**Solar panel cleaning robot: product brief**

**Who and why**
- Cleaning contractors and small solar-park operators order it from our catalogue.
- Dirty panels lose yield, and nobody should walk on the glass. The robot drives over the panels by radio and scrubs them with brushes, wet or dry.

**Business**
- 150 a year; a premium product, where reliability on a roof outranks price.
- We are a small metalworking shop: no budget for mould tools, and fitters assemble by hand.

**Size and mass**
- 1,450 mm wide, at most 1,800 mm long and 420 mm high at work. Width and length exclude the hose and whatever guides it.
- At most 95 kg with battery; comes apart into loads of 35 kg or less.
- Lifting handles take 500 N each.

**Work**
- Cleans 1,300 mm wide in one pass, leaving no strip unwashed.
- Drives at 20 m/min or more, and climbs and holds on 30° slopes.
- Crosses 600 mm gaps and 140 mm steps between panel rows; the operator may set it up by hand first.
- Average pressure on the glass at most 10 kPa.

**Supply**
- 24 V battery; 1.3 hours at 360 W average. Battery change without tools.
- Water from a garden hose, quick coupling on G 3/4, up to 8 bar. The trailing hose pulls with 50 N and must stay out of the brushes.

**Safety and surroundings**
- Stops when the handset's stop is struck or the radio is lost, whatever the software does.
- Two anchor points for safety ropes, 600 kg each in any direction.
- Outdoors, in spray and dust; parts in the sun reach 70 °C.

---

**What the brief asks of the machine**

1. **Load cases.** At 95 kg a 30° slope pulls 95 × 9.81 × 0.5 = 466 N. My estimate of the finished mass is 105 kg, so I size for that: 515 N, plus 50 N from the hose. The other cases are 500 N on a handle, 600 kg on a rope anchor, 50 N at the end of the hose guide, and 8 bar of water.

**Spreading the weight on glass**

2. **Two tracks, not four wheels.** Four 100 mm wide wheels with 40 mm long footprints would put 1,030 N on 0.016 m², or 64 kPa. Two belts 100 mm wide with 920 mm between axles touch over 0.184 m². Blocks and grooves leave about 70% of that, so 105 kg gives about 8 kPa.

3. **Track drive.** Each belt is T10 polyurethane with a rubber block cover, on a 40-tooth wheel of 63.7 mm pitch radius. The slope and hose need 565 N × 0.0637 m / 2 = 18 Nm a track. A 200 W motor with a 48:1 gearhead gives 24 Nm rated and 50 Nm peak. At 62.5 rpm the belt runs 25 m/min. A spring-applied brake is there to hold the slope. The drive wheel's shaft has two 6005 bearings in the side plates, so belt tension doesn't load the gearhead.

4. **Wheels in the sun.** Idler and middle wheels are polyethylene with aluminium hubs. A bearing seated directly in the plastic would come loose at 70 °C.

**Washing the full width**

5. **Two brushes that cover each other's gaps.** A roller must be held somewhere, and each arm interrupts the bristles. One brush alone would leave strips of 61 and 49 mm there. I put one arm 463 mm from the middle and the other 261 mm on the opposite side, then use the same unit turned half a turn at the other end. No gap lines up with another, and bristles reach across 1,447 mm.

6. **Sections that rock.** Each brush has four sections on foam rings. Short ones tilt ±2.5° and long ones ±1.5°, to follow uneven panels.

7. **Brush motor on the arm's pivot.** At the brush its 3.15 kg would add 3.15 × 9.81 × 0.293 = 9 Nm to the moment on the stops. At the pivot it adds almost none. An 05B chain inside the arm takes the drive to the brush at 200 rpm. Peak torque of 15 Nm pulls 15 / 0.0268 = 560 N in the chain.

8. **A thin arm.** The arm is a 10 mm core between two 4 mm covers, with the chain in the core's cut-out. All three are laser-cut, which avoids pocketing thick plate. A cord seal on each face keeps spray out.

**Gaps, steps and bristle depth**

9. **Arms on stops, free to rise.** The arms swing up about 32°. Another 3° would lift a hood to about 430 mm with the bristles set 5 mm deep, 10 mm too high. A lock pin sets their lowest position, with bristles about 15, 10 or 5 mm into the glass, so the unit's weight doesn't crush them. In a fourth hole the pin locks the arm with the bristles just at glass level, or raised 15° or 30°. At glass level, the leading brush is 691 mm ahead of the middle and reaches the far side of a 600 mm gap before the robot tips, if the centre of gravity lies within 91 mm of the middle. At 30° the brush is 159 mm up.

**Keeping the hose out of the brushes**

10. **A turning mast.** A hose dragged from the chassis would run under a brush. A 1,250 mm mast on a swivel carries it about 100 mm above the hoods. At 1,035 mm it would clear the rear corners by only about 20 mm and not reach past the front ones, which lie up to √(949² + 725²) = 1,194 mm from the swivel while a brush unit swings up. At the neck of its thread, 17.8 mm with an 8 mm bore, 50 N × 1.22 m / 531 mm³ = 115 MPa. The weight of the water-filled mast adds about 30 MPa, so that piece is 7075-T6.

**Five loads for the roof**

11. **Units.** The central unit slides on two 30 mm rods, the tracks bolt to the rods' ends, and the brush units drop into notches on the tracks. A handle on a track sees 250 N × 56 mm / 260 mm³ = 54 MPa in each leg, and at most 250 N × 104 mm / 269 mm³ = 97 MPa in the middle of its grip. Pulled at one end, a single leg takes up to 108 MPa. The handles are bent from 6061-T4, which may yield at 110 MPa. For lifting on a roof that margin is too thin, so they are then aged to T6, which yields at 240 MPa.

**Power and stopping**

12. **Battery.** 24 V × 20 Ah = 480 Wh, or 1.33 h at 360 W. A 50 A fuse covers the 41 A drawn with every drive at its rating.

13. **Two stop channels.** The radio receiver has a contact in each. One channel drops the motor contactors; the other cuts the supply of brakes and valve, so that the brakes grip and the water shuts. Neither passes through the controller. The stop button on the robot has a contact in each channel too. Someone caught by a brush could miss a flush one, so it has a 40 mm mushroom head. This is 28 mm high, and the mast passes 9 mm above it.

**Making it at 150 a year**

- Side plates, arm plates, flanges and ribs: laser-cut aluminium, finished on the mill or in a drilling jig.
- Hoods (1.5 mm) and tray (4 mm): laser-cut and bent 5052.
- Electronics box and lid: sand-cast A356, 4 mm walls, 1.2° draft. A pattern is affordable at this volume; a die is not.
- Hubs, housings, bushes, sprockets and spindles: turned. Spindles are hardened 420 stainless, ground at the bearings.
- Brush cores: sawn ABS tube, bored and slotted.
- Bought: gearmotors, belts, chains, bearings, bristle rings, battery, receiver, sockets, valve, regulator and nozzles.

**Cables and hoses**

- Each motor has its own lead and angled plug on the box.
- The far track's and rear brush's leads pass under the tray, so the battery slides out with only its own plug pulled.
- Water runs through mast, swivel, valve and regulator to a tee, then in one 10 mm hose to each brush unit. These run low and enter under the hoods. Pipe, fittings and hoses behind the regulator are rated for the full 8 bar: if they were laid out for its 4 bar and it stuck, something could burst.

**Assembly and service**

1. Build each track on its inner plate, lay on the belt, close with the outer plate, tension it and hook on the motor.
2. Build the arms, rivet the chain and close the covers. Join the arms with tubes, add the outer brush sections and the hoods, and last the middle roller from below.
3. Fit sleeves, valve and box to the tray, then the top plate with its swivel.
4. Pass the rods through, bolt on the tracks, lower in the brush units and pin them.
5. Screw in the mast, plug in leads and hoses, then slide in the battery and strap it.

A plugged hatch and port in the driving arm let the chain be changed without opening it. The middle roller drops out after two screws.

**Check against the brief**

- Width 1,450 mm: met. Length 1,800 mm: met, 1,636 mm over the flaps, and 1,688 mm at most while both brush units swing up. Height 420 mm: met, 380 mm while scrubbing, about 397 mm with an arm locked at 30°, and about 414 mm at the top of the free swing with the bristles set 5 mm deep.
- Mass 95 kg: **missed**, about 105 kg estimated. Saving 10 kg means thinner plates throughout, so I ask the buyer: will 105 kg do in five loads?
- Loads of 35 kg: to be weighed; about 100 kg without battery over five units averages 20 kg.
- Handles 500 N: met, at most 108 MPa in 6061-T6, which yields at 240 MPa; the leg's M6 screw takes 28 Nm / 7 mm = 4 kN, and yields at 9 kN in A2-70.
- Cleaned width 1,300 mm: met, 1,447 mm, no strip missed.
- Speed 20 m/min: met, 25 m/min.
- 30° slope: torque met for weight and hose, 18 of 24 Nm; the other 6 Nm are for belt losses and brush drag. The brakes' holding torque and the grip are to be tested: with the hose, grip needs a friction coefficient of 0.63 on wet glass. If the tread can't give that, its rubber or blocks must change.
- 600 mm gap: to be tested, as the bristles must carry load, once the centre of gravity is worked out, also for a slope.
- 140 mm step: **missed** in the wet. The brush clears it, but the belt stands only 152 mm high and must pull itself up. By moments about the tail, a plain face takes a friction coefficient of about 0.86, too much to expect when wet: a higher nose or a ramp is needed.
- Glass pressure 10 kPa: met on average, about 8 kPa; peaks under the rollers to be tested.
- Run time 1.3 h: met with a new battery, 1.33 h, with almost nothing left for ageing: a loss of 3% makes it a miss, so a larger battery must be chosen. Tool-free battery change: met, by strap and plug.
- G 3/4 coupling: met. Water at 8 bar: the mast tube sees 0.8 × 41 / 4 = 8 MPa; seals and valve to be tested.
- Hose clear of the brushes: met all round, by 1,250 − 1,194 = 56 mm over the front corners, where it is least, while the hose is taut. How to keep it taut when the robot drives toward it is still to be settled. Hose pull of 50 N: static strength met at the mast's neck, where pull and weight make about 145 MPa, and under 300 MPa with the tightening to 75 Nm; 7075-T6 yields at about 500 MPa. Fatigue there has to be calculated; swivel and top plate to be tested.
- Radio stop: provided in two channels, to be tested.
- Rope anchors: the eyes are rated 750 kg; the frame behind them, above all the rods in bending, is to be calculated, then tested.
- Spray, dust and 70 °C: to be tested, and the battery's maker must allow that heat. The control board must be lacquered against damp, with its connectors masked; the model doesn't show this yet.
- Cost: not costed.

Still open: above about 17° a raised hood stands in the mast's circle, so the hose must lead to the side while a step is taken. The mast needs a catch that holds it there. Open too: a stop button at hand for someone caught by the rear brush is **missed**. The only one on the robot is a metre away from that brush, and the mast can stand over it and keep a palm off. It needs a twin at the rear, in series with it in both channels. A place clear of battery, leads and supply hose, and the path of the twin's own lead, have to be worked out.

Catch, twin, larger battery and the higher nose or ramp for steps aren't in the model that follows yet; they hold up the release, and so does the buyer's answer on mass.

design.py (build123d, millimetres) builds the pieces and their assembly, and ends with product, the parts list, where each made piece names the folder of its shop programs. Part 1 of 5:

FILE: design.py
"""Tracked solar panel cleaning robot, 1450 mm wide: two track units, two brush units and a central unit with its hose mast."""

import math
from collections import Counter, namedtuple
from functools import cache

from build123d import *


def polar(radius, angle, start=(0, 0)):
    return (start[0] + radius * math.cos(math.radians(angle)), start[1] + radius * math.sin(math.radians(angle)))


def ring(radius, count, first=0):
    return [polar(radius, first + 360 * k / count) for k in range(count)]


def corners(x, y):
    return [(-x, -y), (x, -y), (x, y), (-x, y)]


def both(*points):
    return [(side * x, y) for x, y in points for side in (-1, 1)]


# A turned piece: steps of (diameter, length) outside and inside, from z = start upward. A pair of diameters is a cone.
Turned = namedtuple("Turned", "outside inside start edge", defaults=((), 0, 0.5))
# A hole from a face: d is the thread's size if it is tapped and the reamer's if it is reamed, depth that of the drill's full diameter.
Drilled = namedtuple("Drilled", "at along d depth tapped sink pitch reamed", defaults=(0, 0, 0, 0))
UP, DOWN = (0, 0, 1), (0, 0, -1)

# Standard parts
PITCH = {3: 0.5, 4: 0.7, 5: 0.8, 6: 1, 8: 1.25, 10: 1.5, 12: 1.75, 16: 2}
CLEAR = {3: 3.4, 4: 4.5, 5: 5.5, 6: 6.6, 8: 9, 10: 11, 12: 12.5}
SINK = {4: 9.2, 5: 11.4, 6: 13.6}  # countersinks for ISO 10642
BEARINGS = {6000: (10, 26, 8), 6003: (17, 35, 10), 6004: (20, 42, 12), 6005: (25, 47, 12), 6805: (25, 37, 7), 6904: (20, 37, 9)}  # stainless, sealed on both sides; C3 play in wheels and rollers
SEAT, SNUG, GRIP = 0.01, 0.02, 0.09  # k6 over a bearing's bore, N7 under its outside, and the interference of a press fit in plastic
SLIDE, SLIP = 0.02, 0.03  # H7 over an outer ring that stands still, and the play of a pin or stub in a reamed hole
FINE = 1.5  # pitch of the fine threads
EDGE_BREAK = 0.3  # on cut edges that a hand meets
G14, G14_PITCH, G34, G34_PITCH = 13.16, 1.337, 26.44, 1.814  # ISO 228 pipe threads

# Track belt: T10, 224 teeth, with a K13 guide rib and a vulcanised cover of rubber blocks
BELT_PITCH, WHEEL_TEETH, WHEELBASE, BELT_W = 10, 40, 920, 100
PITCH_R = BELT_PITCH * WHEEL_TEETH / math.tau
PULLEY_R, TOOTH_H, BELT_BACK = 62.7, 2.5, 2.3
GUIDE_W, GUIDE_H, GROOVE_W, GROOVE_DEPTH = 13, 4, 14, 4.5
TREAD_PITCH, TREAD_W, TREAD_TOP, TREAD_H, TREAD_BLOCKS, SIPE_W, SIPE_DEPTH = 20, 18, 17, 11, 10, 2, 3
TREAD_BASE, PAD_ROWS, PAD_SEAM = 3, 8, 3
WHEEL_R = PULLEY_R - TOOTH_H
AXLE_X, AXLE_Z, TRACK_Y = WHEELBASE / 2, PULLEY_R + BELT_BACK + TREAD_H, 362

# Track frame, seen from outside, about the middle wheel
PLATE_L, PLATE_H, PLATE_T, PLATE_GAP = 1060, 128, 5, 104
PLATE_IN, PLATE_OUT = PLATE_GAP / 2, PLATE_GAP / 2 + PLATE_T
WINDOWS, WINDOW_H, WINDOW_R = [(25, 80), (127, 221), (322, 406)], 68, 12
PORT_AT, PORT_D = (251, 7), 35
ROD_X, ROD_UP, ROD_D, ROD_WALL = 298, 10, 30, 3
SLOT_FROM, SLOT_TO, SLOT_W = -505, -440, 8.5
SPACERS, TETHERS = both((104, 44)), both((240, 44))
EYE_THREAD, EYE_SHANK, EYE_BASE_D, EYE_BASE_H, EYE_BORE, EYE_BAR, EYE_OUT = 12, 18, 32, 12, 28, 10, 30
ROLLER_D, WHEEL_W, DRIVE_W = 35, 80, 69.6
ROLLERS = both((125, ROLLER_D / 2 - WHEEL_R), (335, ROLLER_D / 2 - WHEEL_R))
GLIDER_X, GLIDER_L, GLIDER_H, GLIDER_RAMP, GLIDER_LIFT = 230, 130, 22, 4, 0.5
GLIDER_SCREW_X, GLIDER_SCREW_UP = 40, 13
BLOCK_X, BLOCK_L, BLOCK_H, BLOCK_T, BLOCK_R, BLOCK_SCREW = -420, 12, 40, 11, 2, 13
HANDLE_SPAN, HANDLE_H, HANDLE_D, HANDLE_R, HANDLE_UP = 208, 56, 14, 26, 4
HOUSING_D, HOUSING_SCREWS = 98, ring(43, 4, 45)
LIGHTENING, LIGHTENING_D = ring(38, 6, 30), 25
NAVE_D, NAVE_FLANGE, NAVE_FLANGE_T, NAVE_SEAT, NAVE_SCREWS = 50, 78, 5, 41.97, ring(31, 4, 45)  # a metal hub keeps the bearings tight in the sun
RING_D, RING_BORE, RING_T = 31, 25.3, 2
KEY_W, KEY_H, KEY_L, KEY_SEAT, KEY_Z = 8, 7, 36, 4, 14  # DIN 6885

# Gearmotors and their hook coupling
GEAR_D, GEAR_L, PILOT_D, PILOT_L, GEAR_SCREWS = 62, 85, 40, 5, ring(26, 4)
MOTOR_D, MOTOR_NECK, MOTOR_END, MOTOR_GLAND = 78, 130, 292, 276
OUTPUT_D, OUTPUT_L, OUTPUT_KEY, OUTPUT_KEY_L, OUTPUT_KEYWAY = 14, 36, 5, 28, 9.3  # DIN 6885
MOUNT_R, MOUNT_T, EAR_W, SPIGOT_D, SPIGOT_L = 40, 8, 26, 66, 2.5
POST_R, POST_ANGLE, COLLAR_H, COLLAR_FLOOR = 60, 60, 11, 6
HOOK_TURN, COLLAR_NOSE, COLLAR_NOSE_L, NOSE_PLAY = 25, 14, 3, 0.2  # the collars' noses lock the hooks until the screws are four turns out
CORD, CORD_GROOVE_W, CORD_GROOVE_DEPTH, MOTOR_SEAL_D = 2, 2.5, 1.6, 72  # O-rings on faces
SPIGOT_HOLE = SPIGOT_D + 0.3
TRACK_POSTS = [polar(POST_R, 180 + side * POST_ANGLE, (AXLE_X, 0)) for side in (-1, 1)]

# Brush unit, seen from its short end, about the arm pivot
WIDTH, PIVOT_X, PIVOT_Z, BRUSH_R = 1450, 398, 182, 90
CHAIN_PITCH, CHAIN_ROLLER, CHAIN_H, CHAIN_LINKS, CHAIN_SPARE = 8, 5, 7, 98, 1  # ISO 606 05B-1
SPROCKET_TEETH, SPROCKET_D, SPROCKET_T, HEX_AF, HEX_L = 21, 57, 2.8, 14, 8.4
TOOTH_RELIEF, TOOTH_RELIEF_D = 0.8, 50  # ISO 606 side relief: both sides of a tooth taper from this diameter to its tip
SPROCKET_R = CHAIN_PITCH / 2 / math.sin(math.pi / SPROCKET_TEETH)
ARM_L = ((CHAIN_LINKS - SPROCKET_TEETH) * CHAIN_PITCH - CHAIN_SPARE) / 2
ARM_ANGLE = -math.degrees(math.asin((PIVOT_Z - BRUSH_R) / ARM_L))
TIP = polar(ARM_L, ARM_ANGLE)
ROOT_R, TIP_R, CORE_T, COVER_T = 80, 55, 10, 4
CHAIN_ROOM, ARM_SEAL_W = 67, 73
ROOT_LIP_D = 33  # root flange and back cover trap the root bearing's outer ring between them
HATCH_AT, LINK_PORT_AT, LINK_PORT_D = (135, 0), (135, 23), 20  # along and across the arm: plugged openings to the chain
ARM_HALF = CORE_T / 2 + COVER_T
FLANGE_T, FLANGE_GAP, COUPLING_T, PIVOT_T, PIVOT_GAP, THRUST_T = 8, 13, 6, 7, 1, 0.8
COUPLING_Z = -ARM_HALF - FLANGE_T - FLANGE_GAP - COUPLING_T
PIVOT_PLATE_Z = COUPLING_Z - PIVOT_GAP - PIVOT_T
OUTER_ARM = TRACK_Y + PLATE_OUT - PIVOT_PLATE_Z
INNER_ARM = OUTER_ARM - 2 * TRACK_Y
ARM_POSTS = [polar(POST_R, ARM_ANGLE), polar(POST_R, ARM_ANGLE - 2 * POST_ANGLE)]
CROSS_ANGLE, CROSS_D, CROSS_WALL, TUBE_PLAY = ARM_ANGLE + 2 * POST_ANGLE, 25, 2, 0.3
CROSS_AT = polar(POST_R, CROSS_ANGLE)
CROSS_L = 2 * TRACK_Y + ARM_HALF - COUPLING_Z
RIM_SCREW_R, LANYARD_OFF, LANYARD_HEADINGS, LANYARD_EYE_T, LANYARD_EYE_L, FERRULE_D = 72, 24, (40, 215), 0.8, 16, 3.6
FLANGE_SCREWS = ring(RIM_SCREW_R, 3, ARM_ANGLE + 60)
LANYARD_AT, SPARE_LANYARD_AT = (polar(RIM_SCREW_R, CROSS_ANGLE + side * LANYARD_OFF) for side in (1, -1))
FLANGE_WINDOWS, FLANGE_HUB_R, FLANGE_RIM_R = [(48, 100), (140, 226), (250, 326)], 26, 64
DOWELS, DOWEL_D, DOWEL_L = [(8, -58), (8, 58)], 4, 24  # along and across the arm; they line up root flange, covers and core
LIFT, DROP, LOCKS = 32, 2, (0, 15, 30)  # the free swing, and where the arm can be locked: level for gaps, 79 and 159 mm up for steps
PIN_D, PIN_R, PIN_ANGLE, PIN_PITCH, PIN_STEP, PIN_PLAY = 8, 52, -3, 7.5, 1, 0.2
PIN_GRIP, PIN_NOSE, PIN_HANDLE = 20, 7.8, 32
PIVOT_BACK, PIVOT_FRONT, PIVOT_TOP, PIVOT_FOOT, NOTCH_W, NOTCH_SEAT = -32, 98, 26, -70, 20.5, 30
# Pivot plate and cheek are a fork round the coupling flange, as wide outside as the lock pin's grip
CHEEK_T, CHEEK_GAP, CHEEK_TIP, CHEEK_FOOT, CHEEK_Y, CHEEK_W, CHEEK_DOWEL = 2.5, COUPLING_T + 2 * PIVOT_GAP, 34, ROOT_R + 2, -2, 34, 11.5
PIVOT_LAP = PIN_GRIP - PIN_PLAY - CHEEK_T - CHEEK_GAP - PIVOT_T
PIVOT_STEP = AXLE_Z + PLATE_H / 2 - PIVOT_Z + 0.3  # above it the pivot plate laps over the side plate's edge
PIVOT_SCREWS = [(x, -59) for x in (-20, 5, 30)]
STUB_D, STUB_L, CLIP_WIRE, CLIP_LOOP = 20, 28, 3, 13
BUSH_FLANGE, BUSH_FLANGE_T, BUSH_NOSE, BUSH_BORE, BUSH_LEAD = 35, 3, 7, 23, 1.2
NOTCH_SEAT_L = BUSH_NOSE + 0.3  # the bush stops on its flange alone
BUSH_L, CLIP_AT = BUSH_FLANGE_T + BUSH_NOSE, PIVOT_GAP + PIVOT_T + PIVOT_LAP + BUSH_FLANGE_T + CLIP_WIRE / 2 + 0.2
HUB_D, HUB_SPIGOT, HUB_SPIGOT_L, HUB_HOLE, HUB_SCREW_R, HUB_SCREW_ANGLES = 98, 40, 2, 31, 42, range(-100, 101, 40)
CARTRIDGE_T, CARTRIDGE_D, CARTRIDGE_SEAT, CARTRIDGE_END, SEAL_FLANGE_T, SEAL_H = 8, 40, 71, 78, 4, 4
COVER_SCREWS = {1: [(-48, 22), (85, 56), (85, -56), (170, 54), (230, -54), (330, 118)],
                -1: [(-48, -22), (105, 56), (105, -56), (150, 54), (195, -57), (310, 118)]}  # along and across the arm
# Chain tensioner: a sprung lever under the slack strand, along and across the arm; it takes up 1.5% of wear
LEVER_AT, LEVER_R, LEVER_T, LEVER_SWING, SHOE_X, SHOE_R, SHOE_LIFT = (125, -41), 5.5, 9.5, [-6.5, 18], 220, 20, 11
SHOE_AT = (SHOE_X, SHOE_LIFT - SPROCKET_R - CHAIN_H / 2 - SHOE_R)
SPRING_AT, SPRING_D, SPRING_WIRE, SPRING_COILS, SPRING_L, SPRING_FREE, SPRING_SEAT = (155, -50), 8, 0.8, 9, 15.5, 29, 11.4
LEVER_ROOM = [(117, -25), (117, -47.5), (166, -47.5), (239, -42), (239, -25)]
SEAL_BULGE = [(104, -25), (115, -53.5), (168, -53.5), (243, -45), (258, -25)]

# Brush roller
SHORT_BRUSH, LONG_BRUSH, CORE_D, CORE_BORE = 240, 430, 60, 40
CORE_MOUTH, CORE_MOUTH_L = 53, 58  # room to rock over the bearing cartridge
SEGMENT_L, BRISTLE_ROWS, TUFTS, TUFT_T, COLLAR_T = 47.5, 36, 3, 4, 2  # each tuft is one blade
SHAFT_D, SHAFT_WALL, SHAFT_BORE, SHAFT_FROM, SHAFT_GRIP, SHAFT_PAST, DOG_AT, DOG_D, ROCK_PIN = 22, 3, 16.5, 80, 45, 70, 30, 5, 6
TONGUE_END, TONGUE_L, TONGUE_T, TONGUE_SLOT = 24, 10, 7, (5.6, 4.2)  # the middle roller drops out between the spindles' tongues
FORK_FROM, FORK_L, FORK_FLATS, FORK_SCREW, FORK_GRIP, FORK_PIN = TONGUE_END - TONGUE_L + 0.5, 16, 19, 4.5, 30, 18
CUSHION_T, CUSHION_AT, SHORT_ROCK, LONG_ROCK = 10, 55, 2.5, 1.5
ROCK_SLOT_L, ROCK_SLOT_W = 7.5, 6.4  # room for the pin in the core, so that a section keeps its tilt while it turns
SHORT_REACH = WIDTH / 2 - SHORT_BRUSH / 2 - OUTER_ARM - SHAFT_FROM
LONG_REACH = WIDTH / 2 - LONG_BRUSH / 2 + INNER_ARM - SHAFT_FROM
MIDDLE_SHAFT = 2 * (TRACK_Y - FORK_FROM - FORK_L)

# Hood: its inside, about the brush axis, as facets of (length, heading) from the rear edge
HOOD_START, FACETS, HOOD_T, HOOD_BEND = (-113, -36), [(65, 96), (66, 77), (77, 31), (85, 0), (65, -23), (24, -84)], 1.5, 2
HOOD = [HOOD_START]
for facet in FACETS:
    HOOD.append(polar(*facet, HOOD[-1]))
HOOD_WINDOW_FROM, HOOD_WINDOW_TO, HOOD_WINDOW_L, HOOD_WINDOW_R = 18, 51, 118, 22
HOOD_HOLE_D, HOOD_HOLE_AT, HOOD_HOLE_IN, DRIP_D, DRIP_AT, HOOD_SEAM = 22, 46, 25, 5, 10, 0.6
HOOD_SCREWS = [(0, 50), (3, 12), (4, 50)]  # facet, and distance along it
RIB_T, RIB_R, RIB_WEB, RIB_NOSE, RIB_SLOTS = 10, 97, 9, 46, [(54, 97), (117, 138)]
RIB_BOLTS = [(-97, 75), (-107.5, -25)]  # through both ribs and the arm, outside the chain room's seal
RIB_PORTS = [(-101, 51), (-107, 32)]
STAY_AT, STAY_D, STAY_WALL = (-32, 109), 18, 2
SPRAY_AT, SPRAY_D, SPRAY_WALL, SPRAY_ANGLE = (88, 82), 20, 3, -78
NOZZLES = [245 * (k - 2.5) for k in range(6)]
FEED_Z, FEED_D, FEED_WALL, FEED_BEND, FEED_UNDER, FEED_IN, FEED_ANGLE, FEED_SEAT = -205, 10, 1, 30, 8, 10, 135, 14
FLAP_H, FLAP_T, FLAP_R, FLAP_TOP, FLAP_LAP, FLAP_HOLE_D, FLAP_HOLE_AT, RIVET_AT = 164, 2, 20, 2, 5, 16, 48, 14
SHORT_HOOD, MIDDLE_HOOD, LONG_HOOD = WIDTH / 2 - OUTER_ARM - ARM_HALF, 2 * (TRACK_Y - ARM_HALF), WIDTH / 2 + INNER_ARM - ARM_HALF
HOOD_MIDDLE = OUTER_ARM - TRACK_Y
HALF_HOOD = (MIDDLE_HOOD - HOOD_SEAM) / 2
HALF_AT, MIDDLE_WINDOW, HALF_RIVETS = (HALF_HOOD + HOOD_SEAM) / 2, 128, [-140, 0, 140]
Hood = namedtuple("Hood", "length at windows rivets feed")  # at: from the middle of its flap
HOODS = {"Short": Hood(SHORT_HOOD, 0, [0], [-90, 90], []),
         "Middle": Hood(HALF_HOOD, HALF_AT, [MIDDLE_WINDOW - HALF_AT], HALF_RIVETS, []),
         "Feed": Hood(HALF_HOOD, -HALF_AT, [HALF_AT - MIDDLE_WINDOW], HALF_RIVETS, [FEED_Z - HOOD_MIDDLE + HALF_AT]),
         "Long": Hood(LONG_HOOD, 0, [0], [-190, 0, 190], [])}
FLAPS = {"Short": (SHORT_HOOD, ["Short"]), "Middle": (MIDDLE_HOOD, ["Middle", "Feed"]), "Long": (LONG_HOOD, ["Long"])}

# Central unit
ROD_Z, ROD_L, ROD_BORE, PLUG_L, PLUG_COLLAR, PLUG_PIN_AT = AXLE_Z + ROD_UP, 2 * (TRACK_Y + PLATE_IN), 24.5, 42, 3, 36
SLEEVE_W, SLEEVE_WALL, SLEEVE_R, SLEEVE_L, SLEEVE_SCREWS, LINER_L, LINER_LIP = 50, 5, 2, 256, (-118, 0, 118), 17, 3
TRAY_Z, TRAY_T, TRAY_BEND, TRAY_X, TRAY_FLOOR_X, TRAY_Y, TRAY_WALL = 55, 4, 4, ROD_X - SLEEVE_W / 2, 262, 225, 50
TRAY_WINDOWS = [((-150, -144), 90, 44), ((0, 206), 140, 22), ((104, -80), 190, 120), ((104, 80), 190, 120)]
TIE_BRIDGES = [((-85, 210), 0), ((225, 205), 0), ((-248, 60), -90), ((-248, -110), -90),
               ((-215, -190), 0), ((-140, -190), 0), ((-165, -212), 0), ((-75, -212), 0)]
LEAD_NOTCH_X, LEAD_NOTCH_W, LEAD_NOTCH_DEPTH = -5, 100, 28  # the rear motors' leads pass the battery under the tray and come up here
DECK = TRAY_Z + TRAY_T
BOX_X, BOX_L, BOX_W, BOX_H, BOX_R, BOX_WALL = 104, 298, 380, 181, 16, 4
DRAFT = 1.2  # the cast walls lean
RIM_OUT, RIM_H, LID_H, LID_CHAMFER, LID_GRIP = 3, 8, 34, 9, 14
LID_GASKET, LID_GAP = 2.5, 1.6  # the lid squeezes its foam gasket until it sits on four M6 washers
BOX_SCREWS, CORNER_BOSS = corners(BOX_L / 2 - BOX_R, BOX_W / 2 - BOX_R), 11
CHASSIS_Z, CHASSIS_L, CHASSIS_W, CHASSIS_T, CHASSIS_SCREWS = 14, 240, 290, 3, corners(105, 120)
BOARD_L, BOARD_W, BOARD_T, STANDOFF_H, FUSE_PEGS = 220, 150, 1.6, 10, [(-64, 36), (-64, 64.5)]
BOARD_SCREWS = [(x, y) for x in (-104, 0, 104) for y in (-69, 69)] + both((52, -46), (52, 46))
BRIDGES, MOTOR_HEADER_Y, TWIN_PITCH = {"far track": -78, "rear brush": -26, "front brush": 26, "near track": 78}, -58, 11
HEADERS = {"battery": ("J1", -87, 48), **{name: (f"J{k}", x, MOTOR_HEADER_Y) for k, (name, x) in enumerate(BRIDGES.items(), 2)}, "button": ("J6", 90, 58),
           "stop": ("J7", 92, 25), "fan": ("J8", 56, 68), "valve": ("J9", 13, 68), "outlet": ("J10", 28, 68), "receiver": ("J11", 44, 68),
           "far track hall": ("J13", 10, 14), "near track hall": ("J14", 92, 14), "failsafe": ("J15", 69, 51.8)}
for number, name in enumerate(("battery", "rear brush", "front brush"), 16):
    HEADERS[f"second {name}"] = (f"J{number}", HEADERS[name][1], HEADERS[name][2] + TWIN_PITCH)
SPREADER_Y, SPREADER_L, SPREADER_W, SPREADER_T, SPREADER_SCREW = -32, 190, 20, 5.8, 70
GAP_PAD_T = 1.5
RECEIVER_AT, RECEIVER_L, RECEIVER_W, RECEIVER_H, RECEIVER_SCREW = (35, 118), 70, 44, 30, 41
SOCKET_PITCH, SOCKET_HIGH, SOCKET_LOW, SOCKET_HOLE, SOCKET_SCREW, SOCKET_H, SOCKET_BACK, PLUG_AXIS, PLUG_REACH = 53, 141, 69, 22, 15, 18, 14, 34, 36  # size 3A
NEAR_SOCKETS = [(k * SOCKET_PITCH, SOCKET_HIGH) for k in (-1.5, -0.5, 0.5, 1.5)] + both((1.5 * SOCKET_PITCH, SOCKET_LOW))
FAR_SOCKETS = [(1.5 * SOCKET_PITCH, SOCKET_HIGH), (0.5 * SOCKET_PITCH, SOCKET_LOW), (-1.5 * SOCKET_PITCH, SOCKET_LOW)]
VENT_AT, GLAND_AT, FAN_GLAND_AT = (-75, 141), (-125, 146), (-55, 28)
AERIAL_AT, AERIAL_L, AERIAL_W, AERIAL_H, AERIAL_STUD = (0, 156), 76, 26, 32, 13  # on the far wall, under the rim
BUTTON_AT, BUTTON_D = (117, 132), 20
FAN_UP, FAN_W, FAN_T, FAN_SCREWS, SINK_T, SINK_BASE, GUARD_T = 71, 80, 25, corners(35.75, 35.75), 14, 4, 1.5  # 80 mm fan
BATTERY_AT, BATTERY_L, BATTERY_W, BATTERY_H, STRAP_W, STRAP_T = (-145, -18), 155, 165, 175, 25, 1.5  # it slides out toward -y and lifts out beside the track
CLEAT_L, CLEAT_W, CLEAT_SCREW, CLEAT_PLAY, BATTERY_LIP, BATTERY_STOP = 110, 12, 40, 0.5, 8, 25  # it drops in between a lip and a stop
TOP_Z, TOP_T, TOP_W, TOP_LEFT, TOP_RIGHT, BRACE_FROM, BRACE_TO, BRACE_W, TOP_LAP = 295, 6, 256, -245, 320, -58, 200, 30, 36
LONG_POSTS = [(x, side * y) for x, y in ((-233, 48), (-56, 108)) for side in (-1, 1)]
POST_IN, HANDLE_OUT = 13, 7  # from the middle of a rod sleeve
FRONT_POSTS, LAP_SCREWS = [(ROD_X - POST_IN, side * 85) for side in (-1, 1)], [(BRACE_TO + TOP_LAP / 2, side * 110) for side in (-1, 1)]
SPINE_W, SPINE_END, CROSS_SCREW = 40, -72, ((BRACE_FROM + BRACE_TO) / 2, 0)
STOP_X, STOP_D = 292, 22
VALVE_AT, VALVE_AXIS, VALVE_SCREW, REGULATOR_X, TEE_X = (-140, 170), 16, 15, -195, -250
MAST_X, MAST_ANGLE, MAST_REACH, MAST_D, MAST_WALL, MAST_UP = -105, 147, 1250, 45, 2, 54
HEAD_D, HEAD_FOOT, HEAD_H, NOSE_REACH, NOSE_W, NOSE_BLEND = 50, 8, 71, 36, 30, 9
MAST_THREAD, MAST_SEAL_D, MAST_GROOVE_W, MAST_FLATS, STEM_D, WATERWAY = 20, 21, 2.5, 36, 25, 10
MAST_LEAD_L, MAST_LEAD_ANGLE, MAST_LEAD_R = 1.5, 20, 0.3  # ISO 3601-2 lead-in; the mast's O-ring comes to lie behind it
MAST_SEAL_L = MAST_LEAD_L + MAST_GROOVE_W + 0.2
O_RINGS, O_GROOVE_W, O_GROOVE_D = (40, 67), 2.65, 28.2  # in the head, so that they run on the stainless stem and pass only its 20 degree ramps

# Turned pieces
WHEEL = Turned([(2 * WHEEL_R, 33), (2 * (WHEEL_R - GROOVE_DEPTH), GROOVE_W), (2 * WHEEL_R, 33)],
               [(NAVE_FLANGE + 0.5, NAVE_FLANGE_T), (NAVE_D - GRIP, WHEEL_W - NAVE_FLANGE_T)], -WHEEL_W / 2)
WHEEL_HUB = Turned([(NAVE_FLANGE, NAVE_FLANGE_T), (NAVE_D, WHEEL_W - NAVE_FLANGE_T)], [(NAVE_SEAT, 12), (38, 56), (NAVE_SEAT, 12)], -WHEEL_W / 2)
ROLLER = Turned([(ROLLER_D, 33), (ROLLER_D - 2 * GROOVE_DEPTH, GROOVE_W), (ROLLER_D, 33)], [(26 - SNUG, 8), (22, 64), (26 - SNUG, 8)], -WHEEL_W / 2)
WHEEL_AXLE = Turned([(20 + SEAT, 24), (25, 56), (20 + SEAT, 24)], (), -PLATE_IN)
ROLLER_AXLE = Turned([(10 + SEAT, 20), (14, 64), (10 + SEAT, 20)], (), -PLATE_IN)
COLLAR_L = PLATE_IN - WHEEL_W / 2 - 0.1  # pressed on behind the bearings, they fill the room up to the side plates
WHEEL_COLLAR = Turned([(25, COLLAR_L)], [(19.97, COLLAR_L)], 0, 0.3)
ROLLER_COLLAR = Turned([(14, COLLAR_L)], [(9.97, COLLAR_L)], 0, 0.3)
PLATE_SPACER = Turned([(16, PLATE_GAP)], (), -PLATE_IN)
TETHER_SPACER = Turned([(18, PLATE_GAP - 42), ((18, 24), 6), (24, 36)], (), -PLATE_IN)  # it takes a tether's jerk into both side plates
ROD_SOCKET = Turned([(36, 4.5), (39, PLATE_GAP)], [(ROD_D + 0.25, PLATE_GAP + 4.5)], -PLATE_IN - 4.5)
DRIVE_SHAFT, DRIVE_BORE, RUN_OUT_D, RUN_OUT_L = Turned([(25 + SEAT, 109)], (), -59), 31, 19.6, 4  # the keyway's slotting tool runs out in a groove
DRIVE_RIM, WHEEL_BORE = (2 * PULLEY_R, (DRIVE_W - GROOVE_W) / 2), 25.07  # the wheel slides over the bearing seats
DRIVE_WHEEL = Turned([DRIVE_RIM, (2 * (WHEEL_R - GROOVE_DEPTH), GROOVE_W), DRIVE_RIM], [(WHEEL_BORE, DRIVE_W)], -DRIVE_W / 2)
BEARING_HOUSING = Turned([(58, 5), (HOUSING_D, 10), (SPIGOT_D, 2)], [(47 + SLIDE, 12), (40, 5)], -15)
BEARING_CAP = Turned([(58, 5), (HOUSING_D, 10), (SPIGOT_D, PLATE_T)], [(47 + SLIDE, 12), (40, 4), (0, 4)], -15)
COUPLING_COLLAR = Turned([(COLLAR_NOSE, COLLAR_NOSE_L), (24, COLLAR_H)], [(CLEAR[6], COLLAR_NOSE_L + COLLAR_FLOOR), (11, COLLAR_H - COLLAR_FLOOR)], -COLLAR_NOSE_L)
ROD_PLUG = Turned([(ROD_BORE - 0.1, PLUG_L), (ROD_D - 0.4, PLUG_COLLAR)], (), -PLUG_L - PLUG_COLLAR)
FLANGE_SPACER = Turned([(14, FLANGE_GAP)], [(CLEAR[6], FLANGE_GAP)], 0, 0.3)
POST_BUSH = Turned([(9, 3), (12, CORE_T), (9, 3)], [(CLEAR[6], CORE_T + 6)], -CORE_T / 2 - 3, 0.3)  # captive in both covers
STUB = Turned([(STUB_D - 0.08, STUB_L), (STUB_D + 0.06, COUPLING_T), (27, 5)], (), -STUB_L)
PIVOT_BUSH = Turned([(BUSH_FLANGE, BUSH_FLANGE_T), (NOTCH_SEAT - 0.06, BUSH_NOSE - BUSH_LEAD), ((NOTCH_SEAT - 0.06, NOTCH_SEAT - BUSH_LEAD), BUSH_LEAD)],
                    [(BUSH_BORE, BUSH_L)], -BUSH_FLANGE_T)
END_COLLAR = Turned([(28, 6)], [(CLEAR[6], 2.5), ((CLEAR[6], SINK[6]), 3.5)])
HUB_FOOT, HUB_PILOT = ARM_HALF - HUB_SPIGOT_L, (HUB_SPIGOT - 0.05, HUB_SPIGOT_L - 0.1)
CARTRIDGE = Turned([HUB_PILOT, (HUB_D, CARTRIDGE_T), ((CARTRIDGE_D + 6, CARTRIDGE_D), 3), (CARTRIDGE_D, CARTRIDGE_END - ARM_HALF - CARTRIDGE_T - 3)],
                   [(35 + SLIDE, CARTRIDGE_SEAT - HUB_FOOT), (HUB_HOLE, 0.9), (22, 1.5), (17 + 2 * SEAL_H, SEAL_H + 0.5)], HUB_FOOT + 0.1)
SEAL_FLANGE = Turned([HUB_PILOT, (HUB_D, SEAL_FLANGE_T)], [(HEX_AF + 2 * SEAL_H, SEAL_H + 0.4), (16, 1.5)], HUB_FOOT + 0.1, 0.3)
JOURNAL_D, SEAL_LAND, SPINDLE_STUB = 17 + SEAT, HEX_AF - 0.1, SHAFT_BORE - SLIP
SPINDLE_BEARINGS = (HUB_FOOT + 0.1, CARTRIDGE_SEAT - BEARINGS[6003][2])
SPINDLE = Turned([(13, TONGUE_L + 0.5), ((13, SEAL_LAND), 1.5), (SEAL_LAND, 7.8), (16.4, HEX_L), ((16.4, JOURNAL_D), 1.2), (JOURNAL_D, 11.7), (20, 43.9),
                  (JOURNAL_D, 17.5), ((JOURNAL_D, SPINDLE_STUB), 1.5), (SPINDLE_STUB, SHAFT_GRIP)], (), -TONGUE_END)
ROLLER_FORK = Turned([(SHAFT_D, FORK_L), (SPINDLE_STUB, FORK_GRIP)])
SPROCKET_RIM = [((TOOTH_RELIEF_D, SPROCKET_D), TOOTH_RELIEF), (SPROCKET_D, SPROCKET_T - 2 * TOOTH_RELIEF), ((SPROCKET_D, TOOTH_RELIEF_D), TOOTH_RELIEF)]
ROOT_SPROCKET = Turned([(25 + SEAT, 7), (28, 7.6), *SPROCKET_RIM, (28, 3.1)], [(OUTPUT_D, 20.5)], -16, 0.3)
TIP_SPROCKET = Turned([(36, 2.8), *SPROCKET_RIM, (36, 2.8)], [(HEX_AF - 0.2, HEX_L)], -HEX_L / 2, 0.2)
POST_D, LONG_POST_H = 14, TOP_Z - TOP_T - DECK
FRONT_POST_H = TOP_Z - 2 * TOP_T - ROD_Z - SLEEVE_W / 2
STEM_LAND, STEM_WAIST = STEM_D - 0.02, 21.5
STEM = Turned([(24, 17), (21.6, 3), (48, 6), (28, 2), (STEM_LAND, 36.5), ((STEM_LAND, STEM_WAIST), 5), (STEM_WAIST, 9), ((STEM_WAIST, STEM_LAND), 5),
               (STEM_LAND, 5), ((STEM_LAND, 24), 1.4), (19.98, 9.3)], (), -20)
SWIVEL_HEAD = Turned([(HEAD_D, HEAD_H)], [(37 - SNUG, 7), (33, 2), (STEM_D + 0.15, HEAD_H - 18.3), (33, 0.3), (37 - SNUG, 9)], HEAD_FOOT)
MAST_SPIGOT = MAST_D - 2 * MAST_WALL - 0.2
MAST_ROOT = Turned([(MAST_THREAD, 18.5), (17.8, MAST_GROOVE_W), (MAST_SEAL_D - 0.2, MAST_LEAD_L), (NOSE_W, 2), ((NOSE_W, MAST_D), 16), (MAST_D, 4), (MAST_SPIGOT, 60)],
                   [(8, 104.5)], -22.5)
MAST_TIP = Turned([(G34, 10), (23.6, 3), (36, 3), ((36, MAST_D), 6), (MAST_D, 4), (MAST_SPIGOT, 25)], [(16, 51)], -13)
MAST_ROOT_L, MAST_FLATS_END, MAST_TIP_L, NIPPLE_L = 22, 20, 13, 38
MAST_L = MAST_REACH - NOSE_REACH - MAST_ROOT_L - MAST_TIP_L - NIPPLE_L


# Shared sketches and features

def contour(steps, start, edge, inside=False):
    """The (radius, z) points along turned steps, with a chamfer at both ends."""
    points, z = [], start
    for d, length in steps:
        first, last = d if isinstance(d, tuple) else (d, d)
        points += [p for p in ((first / 2, z), (last / 2, z + length)) if p not in points[-1:]]
        z += length
    away = edge if inside else -edge
    for way in (1, -1):
        (r, z), after = points[0], points[1]
        if r and r == after[0]:
            points[:1] = [(r + away, z), (r, z + way * edge)]
        points.reverse()
    return points


def ends(piece):
    return piece.start, piece.start + sum(length for _, length in piece.outside)


def half_section(piece):
    inside = contour(piece.inside, piece.start, piece.edge, True) if piece.inside else [(0, z) for z in ends(piece)]
    with BuildSketch(Plane.XZ) as section:
        Polygon(*contour(piece.outside, piece.start, piece.edge), *inside[::-1], align=None)
    return section.sketch


def tap_drill(hole):
    if hole.reamed:
        return round(4 * hole.d - 1) / 4
    return round((hole.d - (hole.pitch or PITCH[hole.d])) * 20) / 20 if hole.tapped else hole.d


def blind(at, along, size, depth):
    """A blind tapped hole, drilled three pitches deeper than its thread."""
    return Drilled(at, along, size, depth + 3 * PITCH[size], depth)


def through(at, along, size, wall, pitch=0):
    """A hole that is tapped right through a wall."""
    past = 2 * (pitch or PITCH[size])
    return Drilled(at, along, size, wall + 2 * past, wall + past, 0, pitch)


def reamed(at, along, d, depth):
    """A reamed hole, drilled a millimetre deeper."""
    return Drilled(at, along, d, depth + 1, reamed=depth)


def end_holes(piece, size, depth):
    low, high = ends(piece)
    return [blind((0, 0, low), UP, size, depth), blind((0, 0, high), DOWN, size, depth)]


def drill(holes):
    """Cuts drilled, tapped and countersunk holes into the part being built."""
    cutters = []
    for hole in holes:
        r, major = tap_drill(hole) / 2, hole.d / 2
        mouth = [(hole.sink / 2, 0), (major, hole.sink / 2 - major)] if hole.sink else [(major, 0)]
        sized = hole.tapped or hole.reamed
        thread = [(major, sized), (r, sized)] if sized else []
        points = [(0, 0), *mouth, *thread, (r, hole.depth), (0, hole.depth + r / math.tan(math.radians(59)))]
        section = Face(Wire.make_polygon([(x, 0, z) for x, z in points]))
        cutters.append(Plane(hole.at, z_dir=hole.along) * Solid.revolve(section, 360, Axis.Z))
    add(cutters, mode=Mode.SUBTRACT)


def turned(piece, holes=()):
    with BuildPart() as part:
        revolve(half_section(piece), Axis.Z)
        if holes:
            drill(holes)
    return part.part


def pierce(points, d):
    """Round holes in the sketch being built."""
    with Locations(*points):
        Circle(d / 2, mode=Mode.SUBTRACT)


def boss(d, start, end, plane=Plane.XY, mode=Mode.ADD):
    """A cylinder along a plane's normal, in the part being built."""
    with Locations(plane.offset((start + end) / 2)):
        Cylinder(d / 2, abs(end - start), mode=mode)


def slab(length, width, radius, start, end, at=(0, 0), mode=Mode.ADD, taper=0):
    """A block with rounded upright edges, in the part being built."""
    with BuildSketch(Plane((*at, start))) as plan:
        RectangleRounded(length, width, radius)
    extrude(plan.sketch, end - start, taper=taper, mode=mode)


def hexagon(flats, start, end, plane=Plane.XY, mode=Mode.ADD):
    with BuildSketch(plane.offset(start)) as plan:
        RegularPolygon(flats / 2, 6, major_radius=False)
    extrude(plan.sketch, end - start, mode=mode)


def plate(sketch, thickness, holes=()):
    with BuildPart() as part:
        extrude(sketch, thickness, dir=UP)
        if holes:
            drill(holes)
    return part.part


def cut_edges(sheet, thickness):
    """Both edges of a bent sheet's outline and openings, without its screw and rivet holes."""
    across = {edge for edge in sheet.edges() if abs(edge.length - thickness) < 0.001}
    rims = Counter(edge for face in sheet.faces() if across & set(face.edges()) for edge in face.edges())
    return [edge for edge, count in rims.items() if count == 1 and edge not in across and not (edge.is_closed and 2 * edge.radius < CLEAR[8])]


def tube(d, wall, length, *holes):
    with BuildPart() as part:
        boss(d, 0, length)
        boss(d - 2 * wall, 0, length, mode=Mode.SUBTRACT)
        for some in holes:
            drill(some)
    return part.part


def cross_hole(d, across, z):
    return Drilled((across / 2, 0, z), (-1, 0, 0), d, across + 1)


def keyway(width, reach, start, end):
    with Locations((reach / 2, 0, (start + end) / 2)):
        Box(reach, width, end - start, mode=Mode.SUBTRACT)


def flats(across, start, end):
    """Two flats square to x, on the round part being built."""
    with Locations(*[(side * across, 0, (start + end) / 2) for side in (-1, 1)]):
        Box(across, 3 * across, end - start, mode=Mode.SUBTRACT)


def sector(inner, outer, first, last):
    with BuildSketch() as shape:
        with BuildLine():
            near, far = CenterArc((0, 0), inner, first, last - first), CenterArc((0, 0), outer, first, last - first)
            Line(near @ 0, far @ 0)
            Line(near @ 1, far @ 1)
        make_face()
    return shape.sketch


def round_bar(points, radius, d, wall=0):
    """Rod or tube bent through points in the XY plane."""
    with BuildPart() as part:
        with BuildLine() as path:
            FilletPolyline(*points, radius=radius)
        with BuildSketch(Plane(points[0], z_dir=Vector(points[1]) - Vector(points[0]))):
            Circle(d / 2)
            if wall:
                Circle(d / 2 - wall, mode=Mode.SUBTRACT)
        sweep(path=path.wire())
    return part.part


# Track unit

def pivot_screws(side):
    return [(side * (PIVOT_X + x), PIVOT_Z - AXLE_Z + y) for x, y in PIVOT_SCREWS]


GLIDER_SCREWS = both(*[(GLIDER_X + side * GLIDER_SCREW_X, GLIDER_LIFT + GLIDER_SCREW_UP - WHEEL_R) for side in (-1, 1)])
BLOCK_SCREWS = [(BLOCK_X, side * BLOCK_SCREW) for side in (-1, 1)]
HANDLE_SCREWS = both((HANDLE_SPAN / 2, HANDLE_UP))


def side_plate_sketch(side):
    """side is 1 for the outer plate, -1 for the inner one."""
    with BuildSketch() as flat:
        SlotOverall(PLATE_L, PLATE_H)
        for near, far in WINDOWS:
            with Locations(*both(((near + far) / 2, 0))):
                RectangleRounded(far - near, WINDOW_H, WINDOW_R, mode=Mode.SUBTRACT)
        with Locations(((SLOT_FROM + SLOT_TO) / 2, 0)):
            SlotOverall(SLOT_TO - SLOT_FROM, SLOT_W, mode=Mode.SUBTRACT)
        pierce(both(PORT_AT), PORT_D)
        pierce([(AXLE_X, 0)], SPIGOT_HOLE)
        pierce([(0, 0), *SPACERS], CLEAR[8])
        pierce(TETHERS, CLEAR[EYE_THREAD if side > 0 else 8])
        pierce(ROLLERS + GLIDER_SCREWS + BLOCK_SCREWS, CLEAR[5])
        pierce(pivot_screws(side), CLEAR[6])
        pierce(HANDLE_SCREWS, CLEAR[6] if side > 0 else 14)  # the driver reaches the handle's screws through the inner plate
        pierce(both((ROD_X, ROD_UP)), CLEAR[10] if side > 0 else ROD_SOCKET.outside[0][0] + TUBE_PLAY)
    return flat.sketch


def side_plate_holes(side):
    face = PLATE_T if side > 0 else 0
    sunk = [Drilled((AXLE_X + x, y, face), (0, 0, -side), CLEAR[5], PLATE_T + 1, sink=SINK[5]) for x, y in HOUSING_SCREWS]
    return sunk + [Drilled((*at, 0), UP, 8.75, PLATE_T + 1) for at in TRACK_POSTS if side < 0]  # M6 clinch nuts


def make_outer_plate():
    return plate(side_plate_sketch(1), PLATE_T, side_plate_holes(1))


def make_inner_plate():
    return plate(side_plate_sketch(-1), PLATE_T, side_plate_holes(-1))


SPACER_HOLES, WHEEL_AXLE_HOLES, ROLLER_AXLE_HOLES = end_holes(PLATE_SPACER, 8, 18), end_holes(WHEEL_AXLE, 8, 18), end_holes(ROLLER_AXLE, 5, 13)
TETHER_HOLES = [blind((0, 0, -PLATE_IN), UP, 8, 18), blind((0, 0, PLATE_IN), DOWN, EYE_THREAD, 19)]
DRIVE_WHEEL_HOLES = [Drilled((*at, DRIVE_W / 2), DOWN, LIGHTENING_D, DRIVE_W + 1) for at in LIGHTENING]
HOUSING_HOLES = [through((*at, 0), DOWN, 5, 10) for at in HOUSING_SCREWS]
DRIVE_PILOT = Drilled((0, 0, DRIVE_SHAFT.start), UP, OUTPUT_D, DRIVE_BORE + RUN_OUT_L + 3, reamed=DRIVE_BORE + 1)
RUN_OUT = (DRIVE_SHAFT.start + DRIVE_BORE, DRIVE_SHAFT.start + DRIVE_BORE + RUN_OUT_L)
WHEEL_HOLES = [blind((*at, WHEEL.start + NAVE_FLANGE_T), UP, 5, 13) for at in NAVE_SCREWS]
WHEEL_HUB_HOLES = [Drilled((*at, WHEEL_HUB.start), UP, CLEAR[5], NAVE_FLANGE_T + 1, sink=SINK[5]) for at in NAVE_SCREWS]


def make_plate_spacer():
    return turned(PLATE_SPACER, SPACER_HOLES)


def make_tether_spacer():
    return turned(TETHER_SPACER, TETHER_HOLES)


def make_rod_socket():
    return turned(ROD_SOCKET)


@cache
def make_wheel():
    return turned(WHEEL, WHEEL_HOLES)


def make_wheel_hub():
    return turned(WHEEL_HUB, WHEEL_HUB_HOLES)


def make_wheel_axle():
    return turned(WHEEL_AXLE, WHEEL_AXLE_HOLES)


def make_road_roller():
    return turned(ROLLER)


def make_roller_axle():
    return turned(ROLLER_AXLE, ROLLER_AXLE_HOLES)


def make_wheel_collar():
    return turned(WHEEL_COLLAR)


def make_roller_collar():
    return turned(ROLLER_COLLAR)


def pulley_outline():
    """T10 toothed bar, with a tooth on +x."""
    root, mouth, floor = WHEEL_R - 0.2, 3.1, 2.0  # half a gap at its mouth and its floor, in degrees
    gaps = [360 * (k + 0.5) / WHEEL_TEETH for k in range(WHEEL_TEETH)]
    return [polar(r, gap + off) for gap in gaps for r, off in ((PULLEY_R, -mouth), (root, -floor), (root, floor), (PULLEY_R, mouth))]


DRIVE_BORE_D = BEARINGS[6005][0]
WHEEL_KEYWAY = DRIVE_BORE_D / 2 + 3.3
WHEEL_SET_SCREW = [Drilled((WHEEL_R - GROOVE_DEPTH, 0, 0), (-1, 0, 0), CLEAR[6], 28), through((WHEEL_KEYWAY + 12, 0, 0), (-1, 0, 0), 6, 12)]  # onto the key


def make_drive_wheel():
    with BuildPart() as wheel:
        with BuildSketch():
            Polygon(*pulley_outline(), align=None)
            Circle(WHEEL_BORE / 2, mode=Mode.SUBTRACT)
        extrude(amount=DRIVE_W / 2, both=True)
        chamfer(wheel.edges().filter_by(GeomType.CIRCLE), 0.5)
        with BuildSketch():
            Circle(PULLEY_R + 1)
            Circle(WHEEL_R - GROOVE_DEPTH, mode=Mode.SUBTRACT)
        extrude(amount=GROOVE_W / 2, both=True, mode=Mode.SUBTRACT)
        keyway(KEY_W, WHEEL_KEYWAY, -DRIVE_W / 2, DRIVE_W / 2)
        drill(DRIVE_WHEEL_HOLES)
        for hole in WHEEL_SET_SCREW:
            drill([hole])
    return wheel.part


def make_drive_shaft():
    with BuildPart() as shaft:
        revolve(half_section(DRIVE_SHAFT), Axis.Z)
        drill([DRIVE_PILOT])
        boss(RUN_OUT_D, *RUN_OUT, mode=Mode.SUBTRACT)
        keyway(OUTPUT_KEY, OUTPUT_KEYWAY, DRIVE_SHAFT.start, RUN_OUT[0])
        with BuildSketch(Plane.YZ.offset(DRIVE_BORE_D / 2 - KEY_SEAT)):
            with Locations((0, KEY_Z)):
                SlotOverall(KEY_L, KEY_W, rotation=90)
        extrude(amount=KEY_H, mode=Mode.SUBTRACT)
    return shaft.part


def make_wheel_key():
    with BuildPart() as key:
        with BuildSketch(Plane.YZ):
            SlotOverall(KEY_L, KEY_W, rotation=90)
        extrude(amount=KEY_H)
    return key.part


def make_wheel_ring():
    return plate(annulus(RING_D, RING_BORE), RING_T)


def make_bearing_housing():
    return turned(BEARING_HOUSING, HOUSING_HOLES)


def make_bearing_cap():
    return turned(BEARING_CAP, HOUSING_HOLES)


GLIDER_HOLES = [blind((x, y, GLIDER_H - GLIDER_SCREW_UP), (0, -math.copysign(1, y), 0), 5, 13) for x, y in corners(GLIDER_SCREW_X, PLATE_IN)]

def make_glider():
    """Its sole, which backs the belt, is on top."""
    with BuildPart() as glider:
        Box(GLIDER_L, PLATE_GAP, GLIDER_H, align=(Align.CENTER, Align.CENTER, Align.MIN))
        chamfer(glider.edges().group_by(Axis.Z)[-1].filter_by(Axis.Y), GLIDER_RAMP)
        with Locations((0, 0, GLIDER_H)):
            Box(GLIDER_L, GROOVE_W, 2 * GROOVE_DEPTH, mode=Mode.SUBTRACT)
        drill(GLIDER_HOLES)
    return glider.part


BLOCK_HOLES = [through((0, side * BLOCK_SCREW, BLOCK_T), DOWN, 5, BLOCK_T) for side in (-1, 1)]
JACK_HOLE = [through((BLOCK_L / 2, 0, BLOCK_T / 2), (-1, 0, 0), 5, BLOCK_L)]


def make_tension_block():
    with BuildPart() as block:
        slab(BLOCK_L, BLOCK_H, BLOCK_R, 0, BLOCK_T)
        drill(BLOCK_HOLES + JACK_HOLE)
    return block.part


def round_the_loop(run, radius, span, lift=0):
    """The place at a distance along a belt on two wheels at x = 0 and x = span: y points outward."""
    arc = math.pi * radius
    run, back = run % (span + arc), run % (2 * (span + arc)) >= span + arc
    place = Pos(min(run, span), 0) * Rot(0, 0, -math.degrees(max(run - span, 0) / radius)) * Pos(0, radius + lift)
    return Pos(span, 0) * Rot(0, 0, 180) * place if back else place


BELT_L = 2 * WHEELBASE + BELT_PITCH * WHEEL_TEETH


def on_belt(pitch, radius):
    return [Pos(-AXLE_X, 0) * round_the_loop((k + 0.5) * pitch, PITCH_R, WHEELBASE, radius - PITCH_R) for k in range(BELT_L // pitch)]


def make_track_belt():
    tooth = [(-2.65, TOOTH_H), (-1.75, 0), (1.75, 0), (2.65, TOOTH_H)]
    teeth = [Plane(place).from_local_coords(at) for place in on_belt(BELT_PITCH, WHEEL_R) for at in tooth]
    back = SlotCenterToCenter(WHEELBASE, 2 * (PULLEY_R + BELT_BACK)).wire()
    rib = SlotCenterToCenter(WHEELBASE, 2 * (WHEEL_R - GUIDE_H)).wire()
    with BuildPart() as belt:
        extrude(Pos(0, 0, -BELT_W / 2) * Face(back, [Wire.make_polygon(teeth)]), BELT_W, dir=UP, clean=False)
        extrude(Pos(0, 0, -GUIDE_W / 2) * Face(back.offset_2d(-1), [rib]), GUIDE_W, dir=UP, clean=False)
    return belt.part


def make_track_tread():
    """The belt's cover: rows of blocks on an unbroken base, with a wider seam after each mat."""
    back, outline = PULLEY_R + BELT_BACK, []
    for k, place in enumerate(on_belt(TREAD_PITCH, back)):
        first, last = (PAD_SEAM / 2 * (k % PAD_ROWS == row) for row in (0, PAD_ROWS - 1))
        row = [(first - TREAD_W / 2, TREAD_BASE), (first - TREAD_TOP / 2, TREAD_H), (TREAD_TOP / 2 - last, TREAD_H), (TREAD_W / 2 - last, TREAD_BASE)]
        outline += [Plane(place).from_local_coords(at) for at in row]
    inside, floor, past = (SlotCenterToCenter(WHEELBASE, 2 * (back + up)).wire() for up in (0, TREAD_H - SIPE_DEPTH, TREAD_H + 2))
    with BuildPart() as tread:
        extrude(Pos(0, 0, -BELT_W / 2) * Face(Wire.make_polygon(outline), [inside]), BELT_W, dir=UP, clean=False)
        sipes = [Pos(0, 0, BELT_W * (k / TREAD_BLOCKS - 0.5) - SIPE_W / 2) * Face(past, [floor]) for k in range(1, TREAD_BLOCKS)]
        extrude(sipes, SIPE_W, dir=UP, clean=False, mode=Mode.SUBTRACT)
    return tread.part


HANDLE_PATH = [(-HANDLE_SPAN / 2, 0), (-HANDLE_SPAN / 2, HANDLE_H), (HANDLE_SPAN / 2, HANDLE_H), (HANDLE_SPAN / 2, 0)]
HANDLE_HOLES = [blind((*at, 0), (0, 1, 0), 6, 15) for at in both((HANDLE_SPAN / 2, 0))]


def make_handle():
    with BuildPart() as handle:
        add(round_bar(HANDLE_PATH, HANDLE_R, HANDLE_D))
        drill(HANDLE_HOLES)
    return handle.part


ROD_TUBE = ROD_L - 2 * PLUG_COLLAR
ROD_BORES = [reamed((0, 0, z), along, ROD_BORE, PLUG_L + 1) for z, along in ((0, UP), (ROD_TUBE, DOWN))]
ROD_HOLES = [cross_hole(5, ROD_D, z) for z in (PLUG_PIN_AT - PLUG_COLLAR, ROD_TUBE - PLUG_PIN_AT + PLUG_COLLAR)]
ROD_PLUG_THREAD, ROD_PLUG_PIN = [blind((0, 0, 0), DOWN, 10, 21)], [cross_hole(5, ROD_PLUG.outside[0][0], -PLUG_PIN_AT)]


def make_connecting_rod():
    return tube(ROD_D, ROD_WALL, ROD_TUBE, ROD_HOLES, ROD_BORES)


def make_rod_plug():
    return turned(ROD_PLUG, ROD_PLUG_THREAD + ROD_PLUG_PIN)


CHEEK_SCREW, CHEEK_H, PIVOT_HEAD = ((CHEEK_FOOT + PIVOT_FRONT) / 2, CHEEK_Y), CHEEK_GAP + CHEEK_T, PIVOT_T + PIVOT_LAP
CHEEK_DOWELS = [polar(CHEEK_DOWEL, angle, CHEEK_SCREW) for angle in (-90, 90)]
PIVOT_HOLES = ([through((*at, 0), UP, 6, PIVOT_T) for at in PIVOT_SCREWS] + [Drilled((*CHEEK_SCREW, -PIVOT_LAP), UP, CLEAR[5], PIVOT_HEAD + 1, sink=SINK[5])]
               + [reamed((*at, -PIVOT_LAP), UP, DOWEL_D + SLIP, PIVOT_HEAD + 1) for at in CHEEK_DOWELS])
CHEEK_HOLES = [through((*CHEEK_SCREW, 0), UP, 5, CHEEK_H)] + [reamed((*at, 0), UP, DOWEL_D - SNUG, CHEEK_H + 1) for at in CHEEK_DOWELS]
# From the inside outward, the pin stops the arm with the bristles 15, 10 or 5 mm into the glass; in the last scallop it locks the arm.
SCALLOP_PLACES = [(PIN_R + k * PIN_PITCH, PIN_ANGLE + k * PIN_STEP) for k in range(-1, 3)]
SCALLOPS, PIN_AT = [polar(*place) for place in SCALLOP_PLACES], polar(PIN_R, PIN_ANGLE)


def pivot_plate_sketch(notched=True):
    with BuildSketch() as flat:
        Polygon((PIVOT_BACK, PIVOT_FOOT), (PIVOT_FRONT - 30, PIVOT_FOOT), (PIVOT_FRONT, PIVOT_FOOT + 30), (PIVOT_FRONT, PIVOT_TOP), (PIVOT_BACK, PIVOT_TOP), align=None)
        fillet(flat.vertices(), 8)
        if notched:
            Circle(NOTCH_W / 2, mode=Mode.SUBTRACT)
            Rectangle(NOTCH_W, PIVOT_TOP, align=(Align.CENTER, Align.MIN), mode=Mode.SUBTRACT)
            fillet([v for v in flat.vertices().group_by(Axis.Y)[-1] if abs(v.X) < NOTCH_W], 3)
    return flat.sketch


def make_pivot_plate():
    """The notch cradles the stub within 0.3 mm of its place; the bush then lifts it into the round seat, and holds it down under both horns."""
    with BuildPart() as upright:
        with BuildSketch(Plane.XY.offset(-PIVOT_LAP)):
            add(pivot_plate_sketch())
            pierce(SCALLOPS, PIN_D + PIN_PLAY)
        extrude(amount=PIVOT_HEAD)
        with Locations((0, PIVOT_STEP, 0)):
            Box(3 * PIVOT_FRONT, -PIVOT_FOOT, PIVOT_LAP, align=(Align.CENTER, Align.MAX, Align.MAX), mode=Mode.SUBTRACT)
        boss(NOTCH_SEAT, -PIVOT_LAP, NOTCH_SEAT_L - PIVOT_LAP, mode=Mode.SUBTRACT)
        drill(PIVOT_HOLES)
    return upright.part


def cheek_sketch():
    with BuildSketch() as flat:
        with Locations(((CHEEK_TIP + PIVOT_FRONT) / 2, CHEEK_Y)):
            RectangleRounded(PIVOT_FRONT - CHEEK_TIP, CHEEK_W, 5)
    return flat.sketch


def make_pin_cheek():
    """It reaches between the arm's flanges and carries the far end of the lock pin, whose balls come out behind it."""
    with BuildPart() as cheek:
        with BuildSketch():
            add(cheek_sketch())
            pierce(SCALLOPS, PIN_D + PIN_PLAY)
        extrude(amount=CHEEK_H)
        Box(CHEEK_FOOT, 2 * CHEEK_W, CHEEK_GAP, align=(Align.MIN, Align.CENTER, Align.MIN), mode=Mode.SUBTRACT)
        drill(CHEEK_HOLES)
    return cheek.part


# Gearmotors

MOUNT_HOLES = [Drilled((*at, -SPIGOT_L), UP, CLEAR[5], MOUNT_T + SPIGOT_L + 1, sink=SINK[5]) for at in GEAR_SCREWS]
EARS = [polar(POST_R, side * POST_ANGLE) for side in (-1, 1)]
GEAR_HOLES = [blind((*at, 0), UP, 5, 12) for at in GEAR_SCREWS]


def motor_plate_sketch(slotted=True):
    with BuildSketch() as flat:
        Circle(MOUNT_R)
        for angle in (-POST_ANGLE, POST_ANGLE):
            with Locations(polar(POST_R / 2, angle)):
                SlotCenterToCenter(POST_R, EAR_W, rotation=angle)
        fillet([v for v in flat.vertices() if abs(math.hypot(v.X, v.Y) - MOUNT_R) < 0.01 and abs(v.Y) > 1], 8)
        for angle in (-POST_ANGLE, POST_ANGLE) if slotted else ():
            with BuildLine(mode=Mode.PRIVATE):
                hook = CenterArc((0, 0), POST_R, angle, HOOK_TURN)
            SlotArc(hook, CLEAR[6], mode=Mode.SUBTRACT)
    return flat.sketch


def make_motor_plate():
    with BuildPart() as mount:
        extrude(motor_plate_sketch(), MOUNT_T, dir=UP)
        boss(SPIGOT_D, -SPIGOT_L, 0)
        boss(PILOT_D, -SPIGOT_L, MOUNT_T, mode=Mode.SUBTRACT)
        extrude(annulus(MOTOR_SEAL_D + CORD_GROOVE_W, MOTOR_SEAL_D - CORD_GROOVE_W), CORD_GROOVE_DEPTH, dir=UP, mode=Mode.SUBTRACT)
        for at in EARS:
            boss(COLLAR_NOSE + NOSE_PLAY, MOUNT_T - COLLAR_NOSE_L - NOSE_PLAY, MOUNT_T, Plane((*at, 0)), Mode.SUBTRACT)
        drill(MOUNT_HOLES)
    return mount.part


@cache
def make_gearhead():
    with BuildPart() as gearhead:
        revolve(half_section(Turned([(PILOT_D - 0.04, PILOT_L), (GEAR_D, 22), (GEAR_D - 2, 1), (GEAR_D, GEAR_L - 23)], (), -PILOT_L)), Axis.Z)
        boss(OUTPUT_D + 0.1, -PILOT_L, 25, mode=Mode.SUBTRACT)
        boss(30.2, 18.9, 25.1, mode=Mode.SUBTRACT)
        drill(GEAR_HOLES)
    return gearhead.part


@cache
def make_output_shaft():
    with BuildPart() as shaft:
        revolve(half_section(Turned([(OUTPUT_D - 0.03, OUTPUT_L + 19), (30, 6)], (), -OUTPUT_L)), Axis.Z)
        with BuildSketch(Plane.YZ):
            with Locations((0, 1 + OUTPUT_KEY_L / 2 - OUTPUT_L)):
                SlotOverall(OUTPUT_KEY_L, OUTPUT_KEY - 0.03, rotation=90)
        extrude(amount=OUTPUT_KEYWAY - 0.3)
    return shaft.part


MOTOR_CASE = Turned([(GEAR_D + 2, MOTOR_NECK - GEAR_L), ((GEAR_D + 2, MOTOR_D), 10), (MOTOR_D, MOTOR_END - MOTOR_NECK - 44), (MOTOR_D - 3, 2), (MOTOR_D + 2, 32)], (), GEAR_L, 3)
GLAND_REACH, ELBOW_R, ELBOW_END = 62, 50, 294


def make_track_motor():
    with BuildPart() as motor:
        revolve(half_section(MOTOR_CASE), Axis.Z)
        side = Plane((0, 0, MOTOR_GLAND), z_dir=(1, 0, 0))
        hexagon(20, 30, 46, side)
        boss(18, 46, GLAND_REACH, side)
    return motor.part


def make_brush_motor():
    with BuildPart() as motor:
        revolve(half_section(MOTOR_CASE), Axis.Z)
        boss(20, 30, ELBOW_R + 10, Plane((0, 0, MOTOR_GLAND), z_dir=(1, 0, 0)))
        boss(16, MOTOR_GLAND, ELBOW_END, Plane((ELBOW_R, 0, 0)))
    return motor.part


# Carrier arms

def on_arm(along, across):
    return polar(across, ARM_ANGLE + 90, polar(along, ARM_ANGLE))


def from_tip(point):
    return (TIP[0] + point[0], TIP[1] + point[1])


def on_facet(k, run, out=0):
    heading = FACETS[k][1]
    return polar(out, heading + 90, polar(run, heading, HOOD[k]))


def facet_plane(k, run=0, out=0, z=0):
    """x runs along the facet, the normal points out of the hood, y toward the long end."""
    heading = FACETS[k][1]
    return Plane((*on_facet(k, run, out), z), x_dir=(*polar(1, heading), 0), z_dir=(*polar(1, heading + 90), 0))


def dowel_holes(z, along, fit, wall, places=DOWELS):
    return [reamed((*on_arm(*at), z), along, DOWEL_D + fit, wall + 1) for at in places]


def cover_screws(side):
    return [on_arm(*at) for at in COVER_SCREWS[side]]


HUB_SCREWS = [polar(HUB_SCREW_R, angle) for angle in HUB_SCREW_ANGLES]
TIP_SCREWS = [on_arm(ARM_L + x, y) for x, y in HUB_SCREWS]
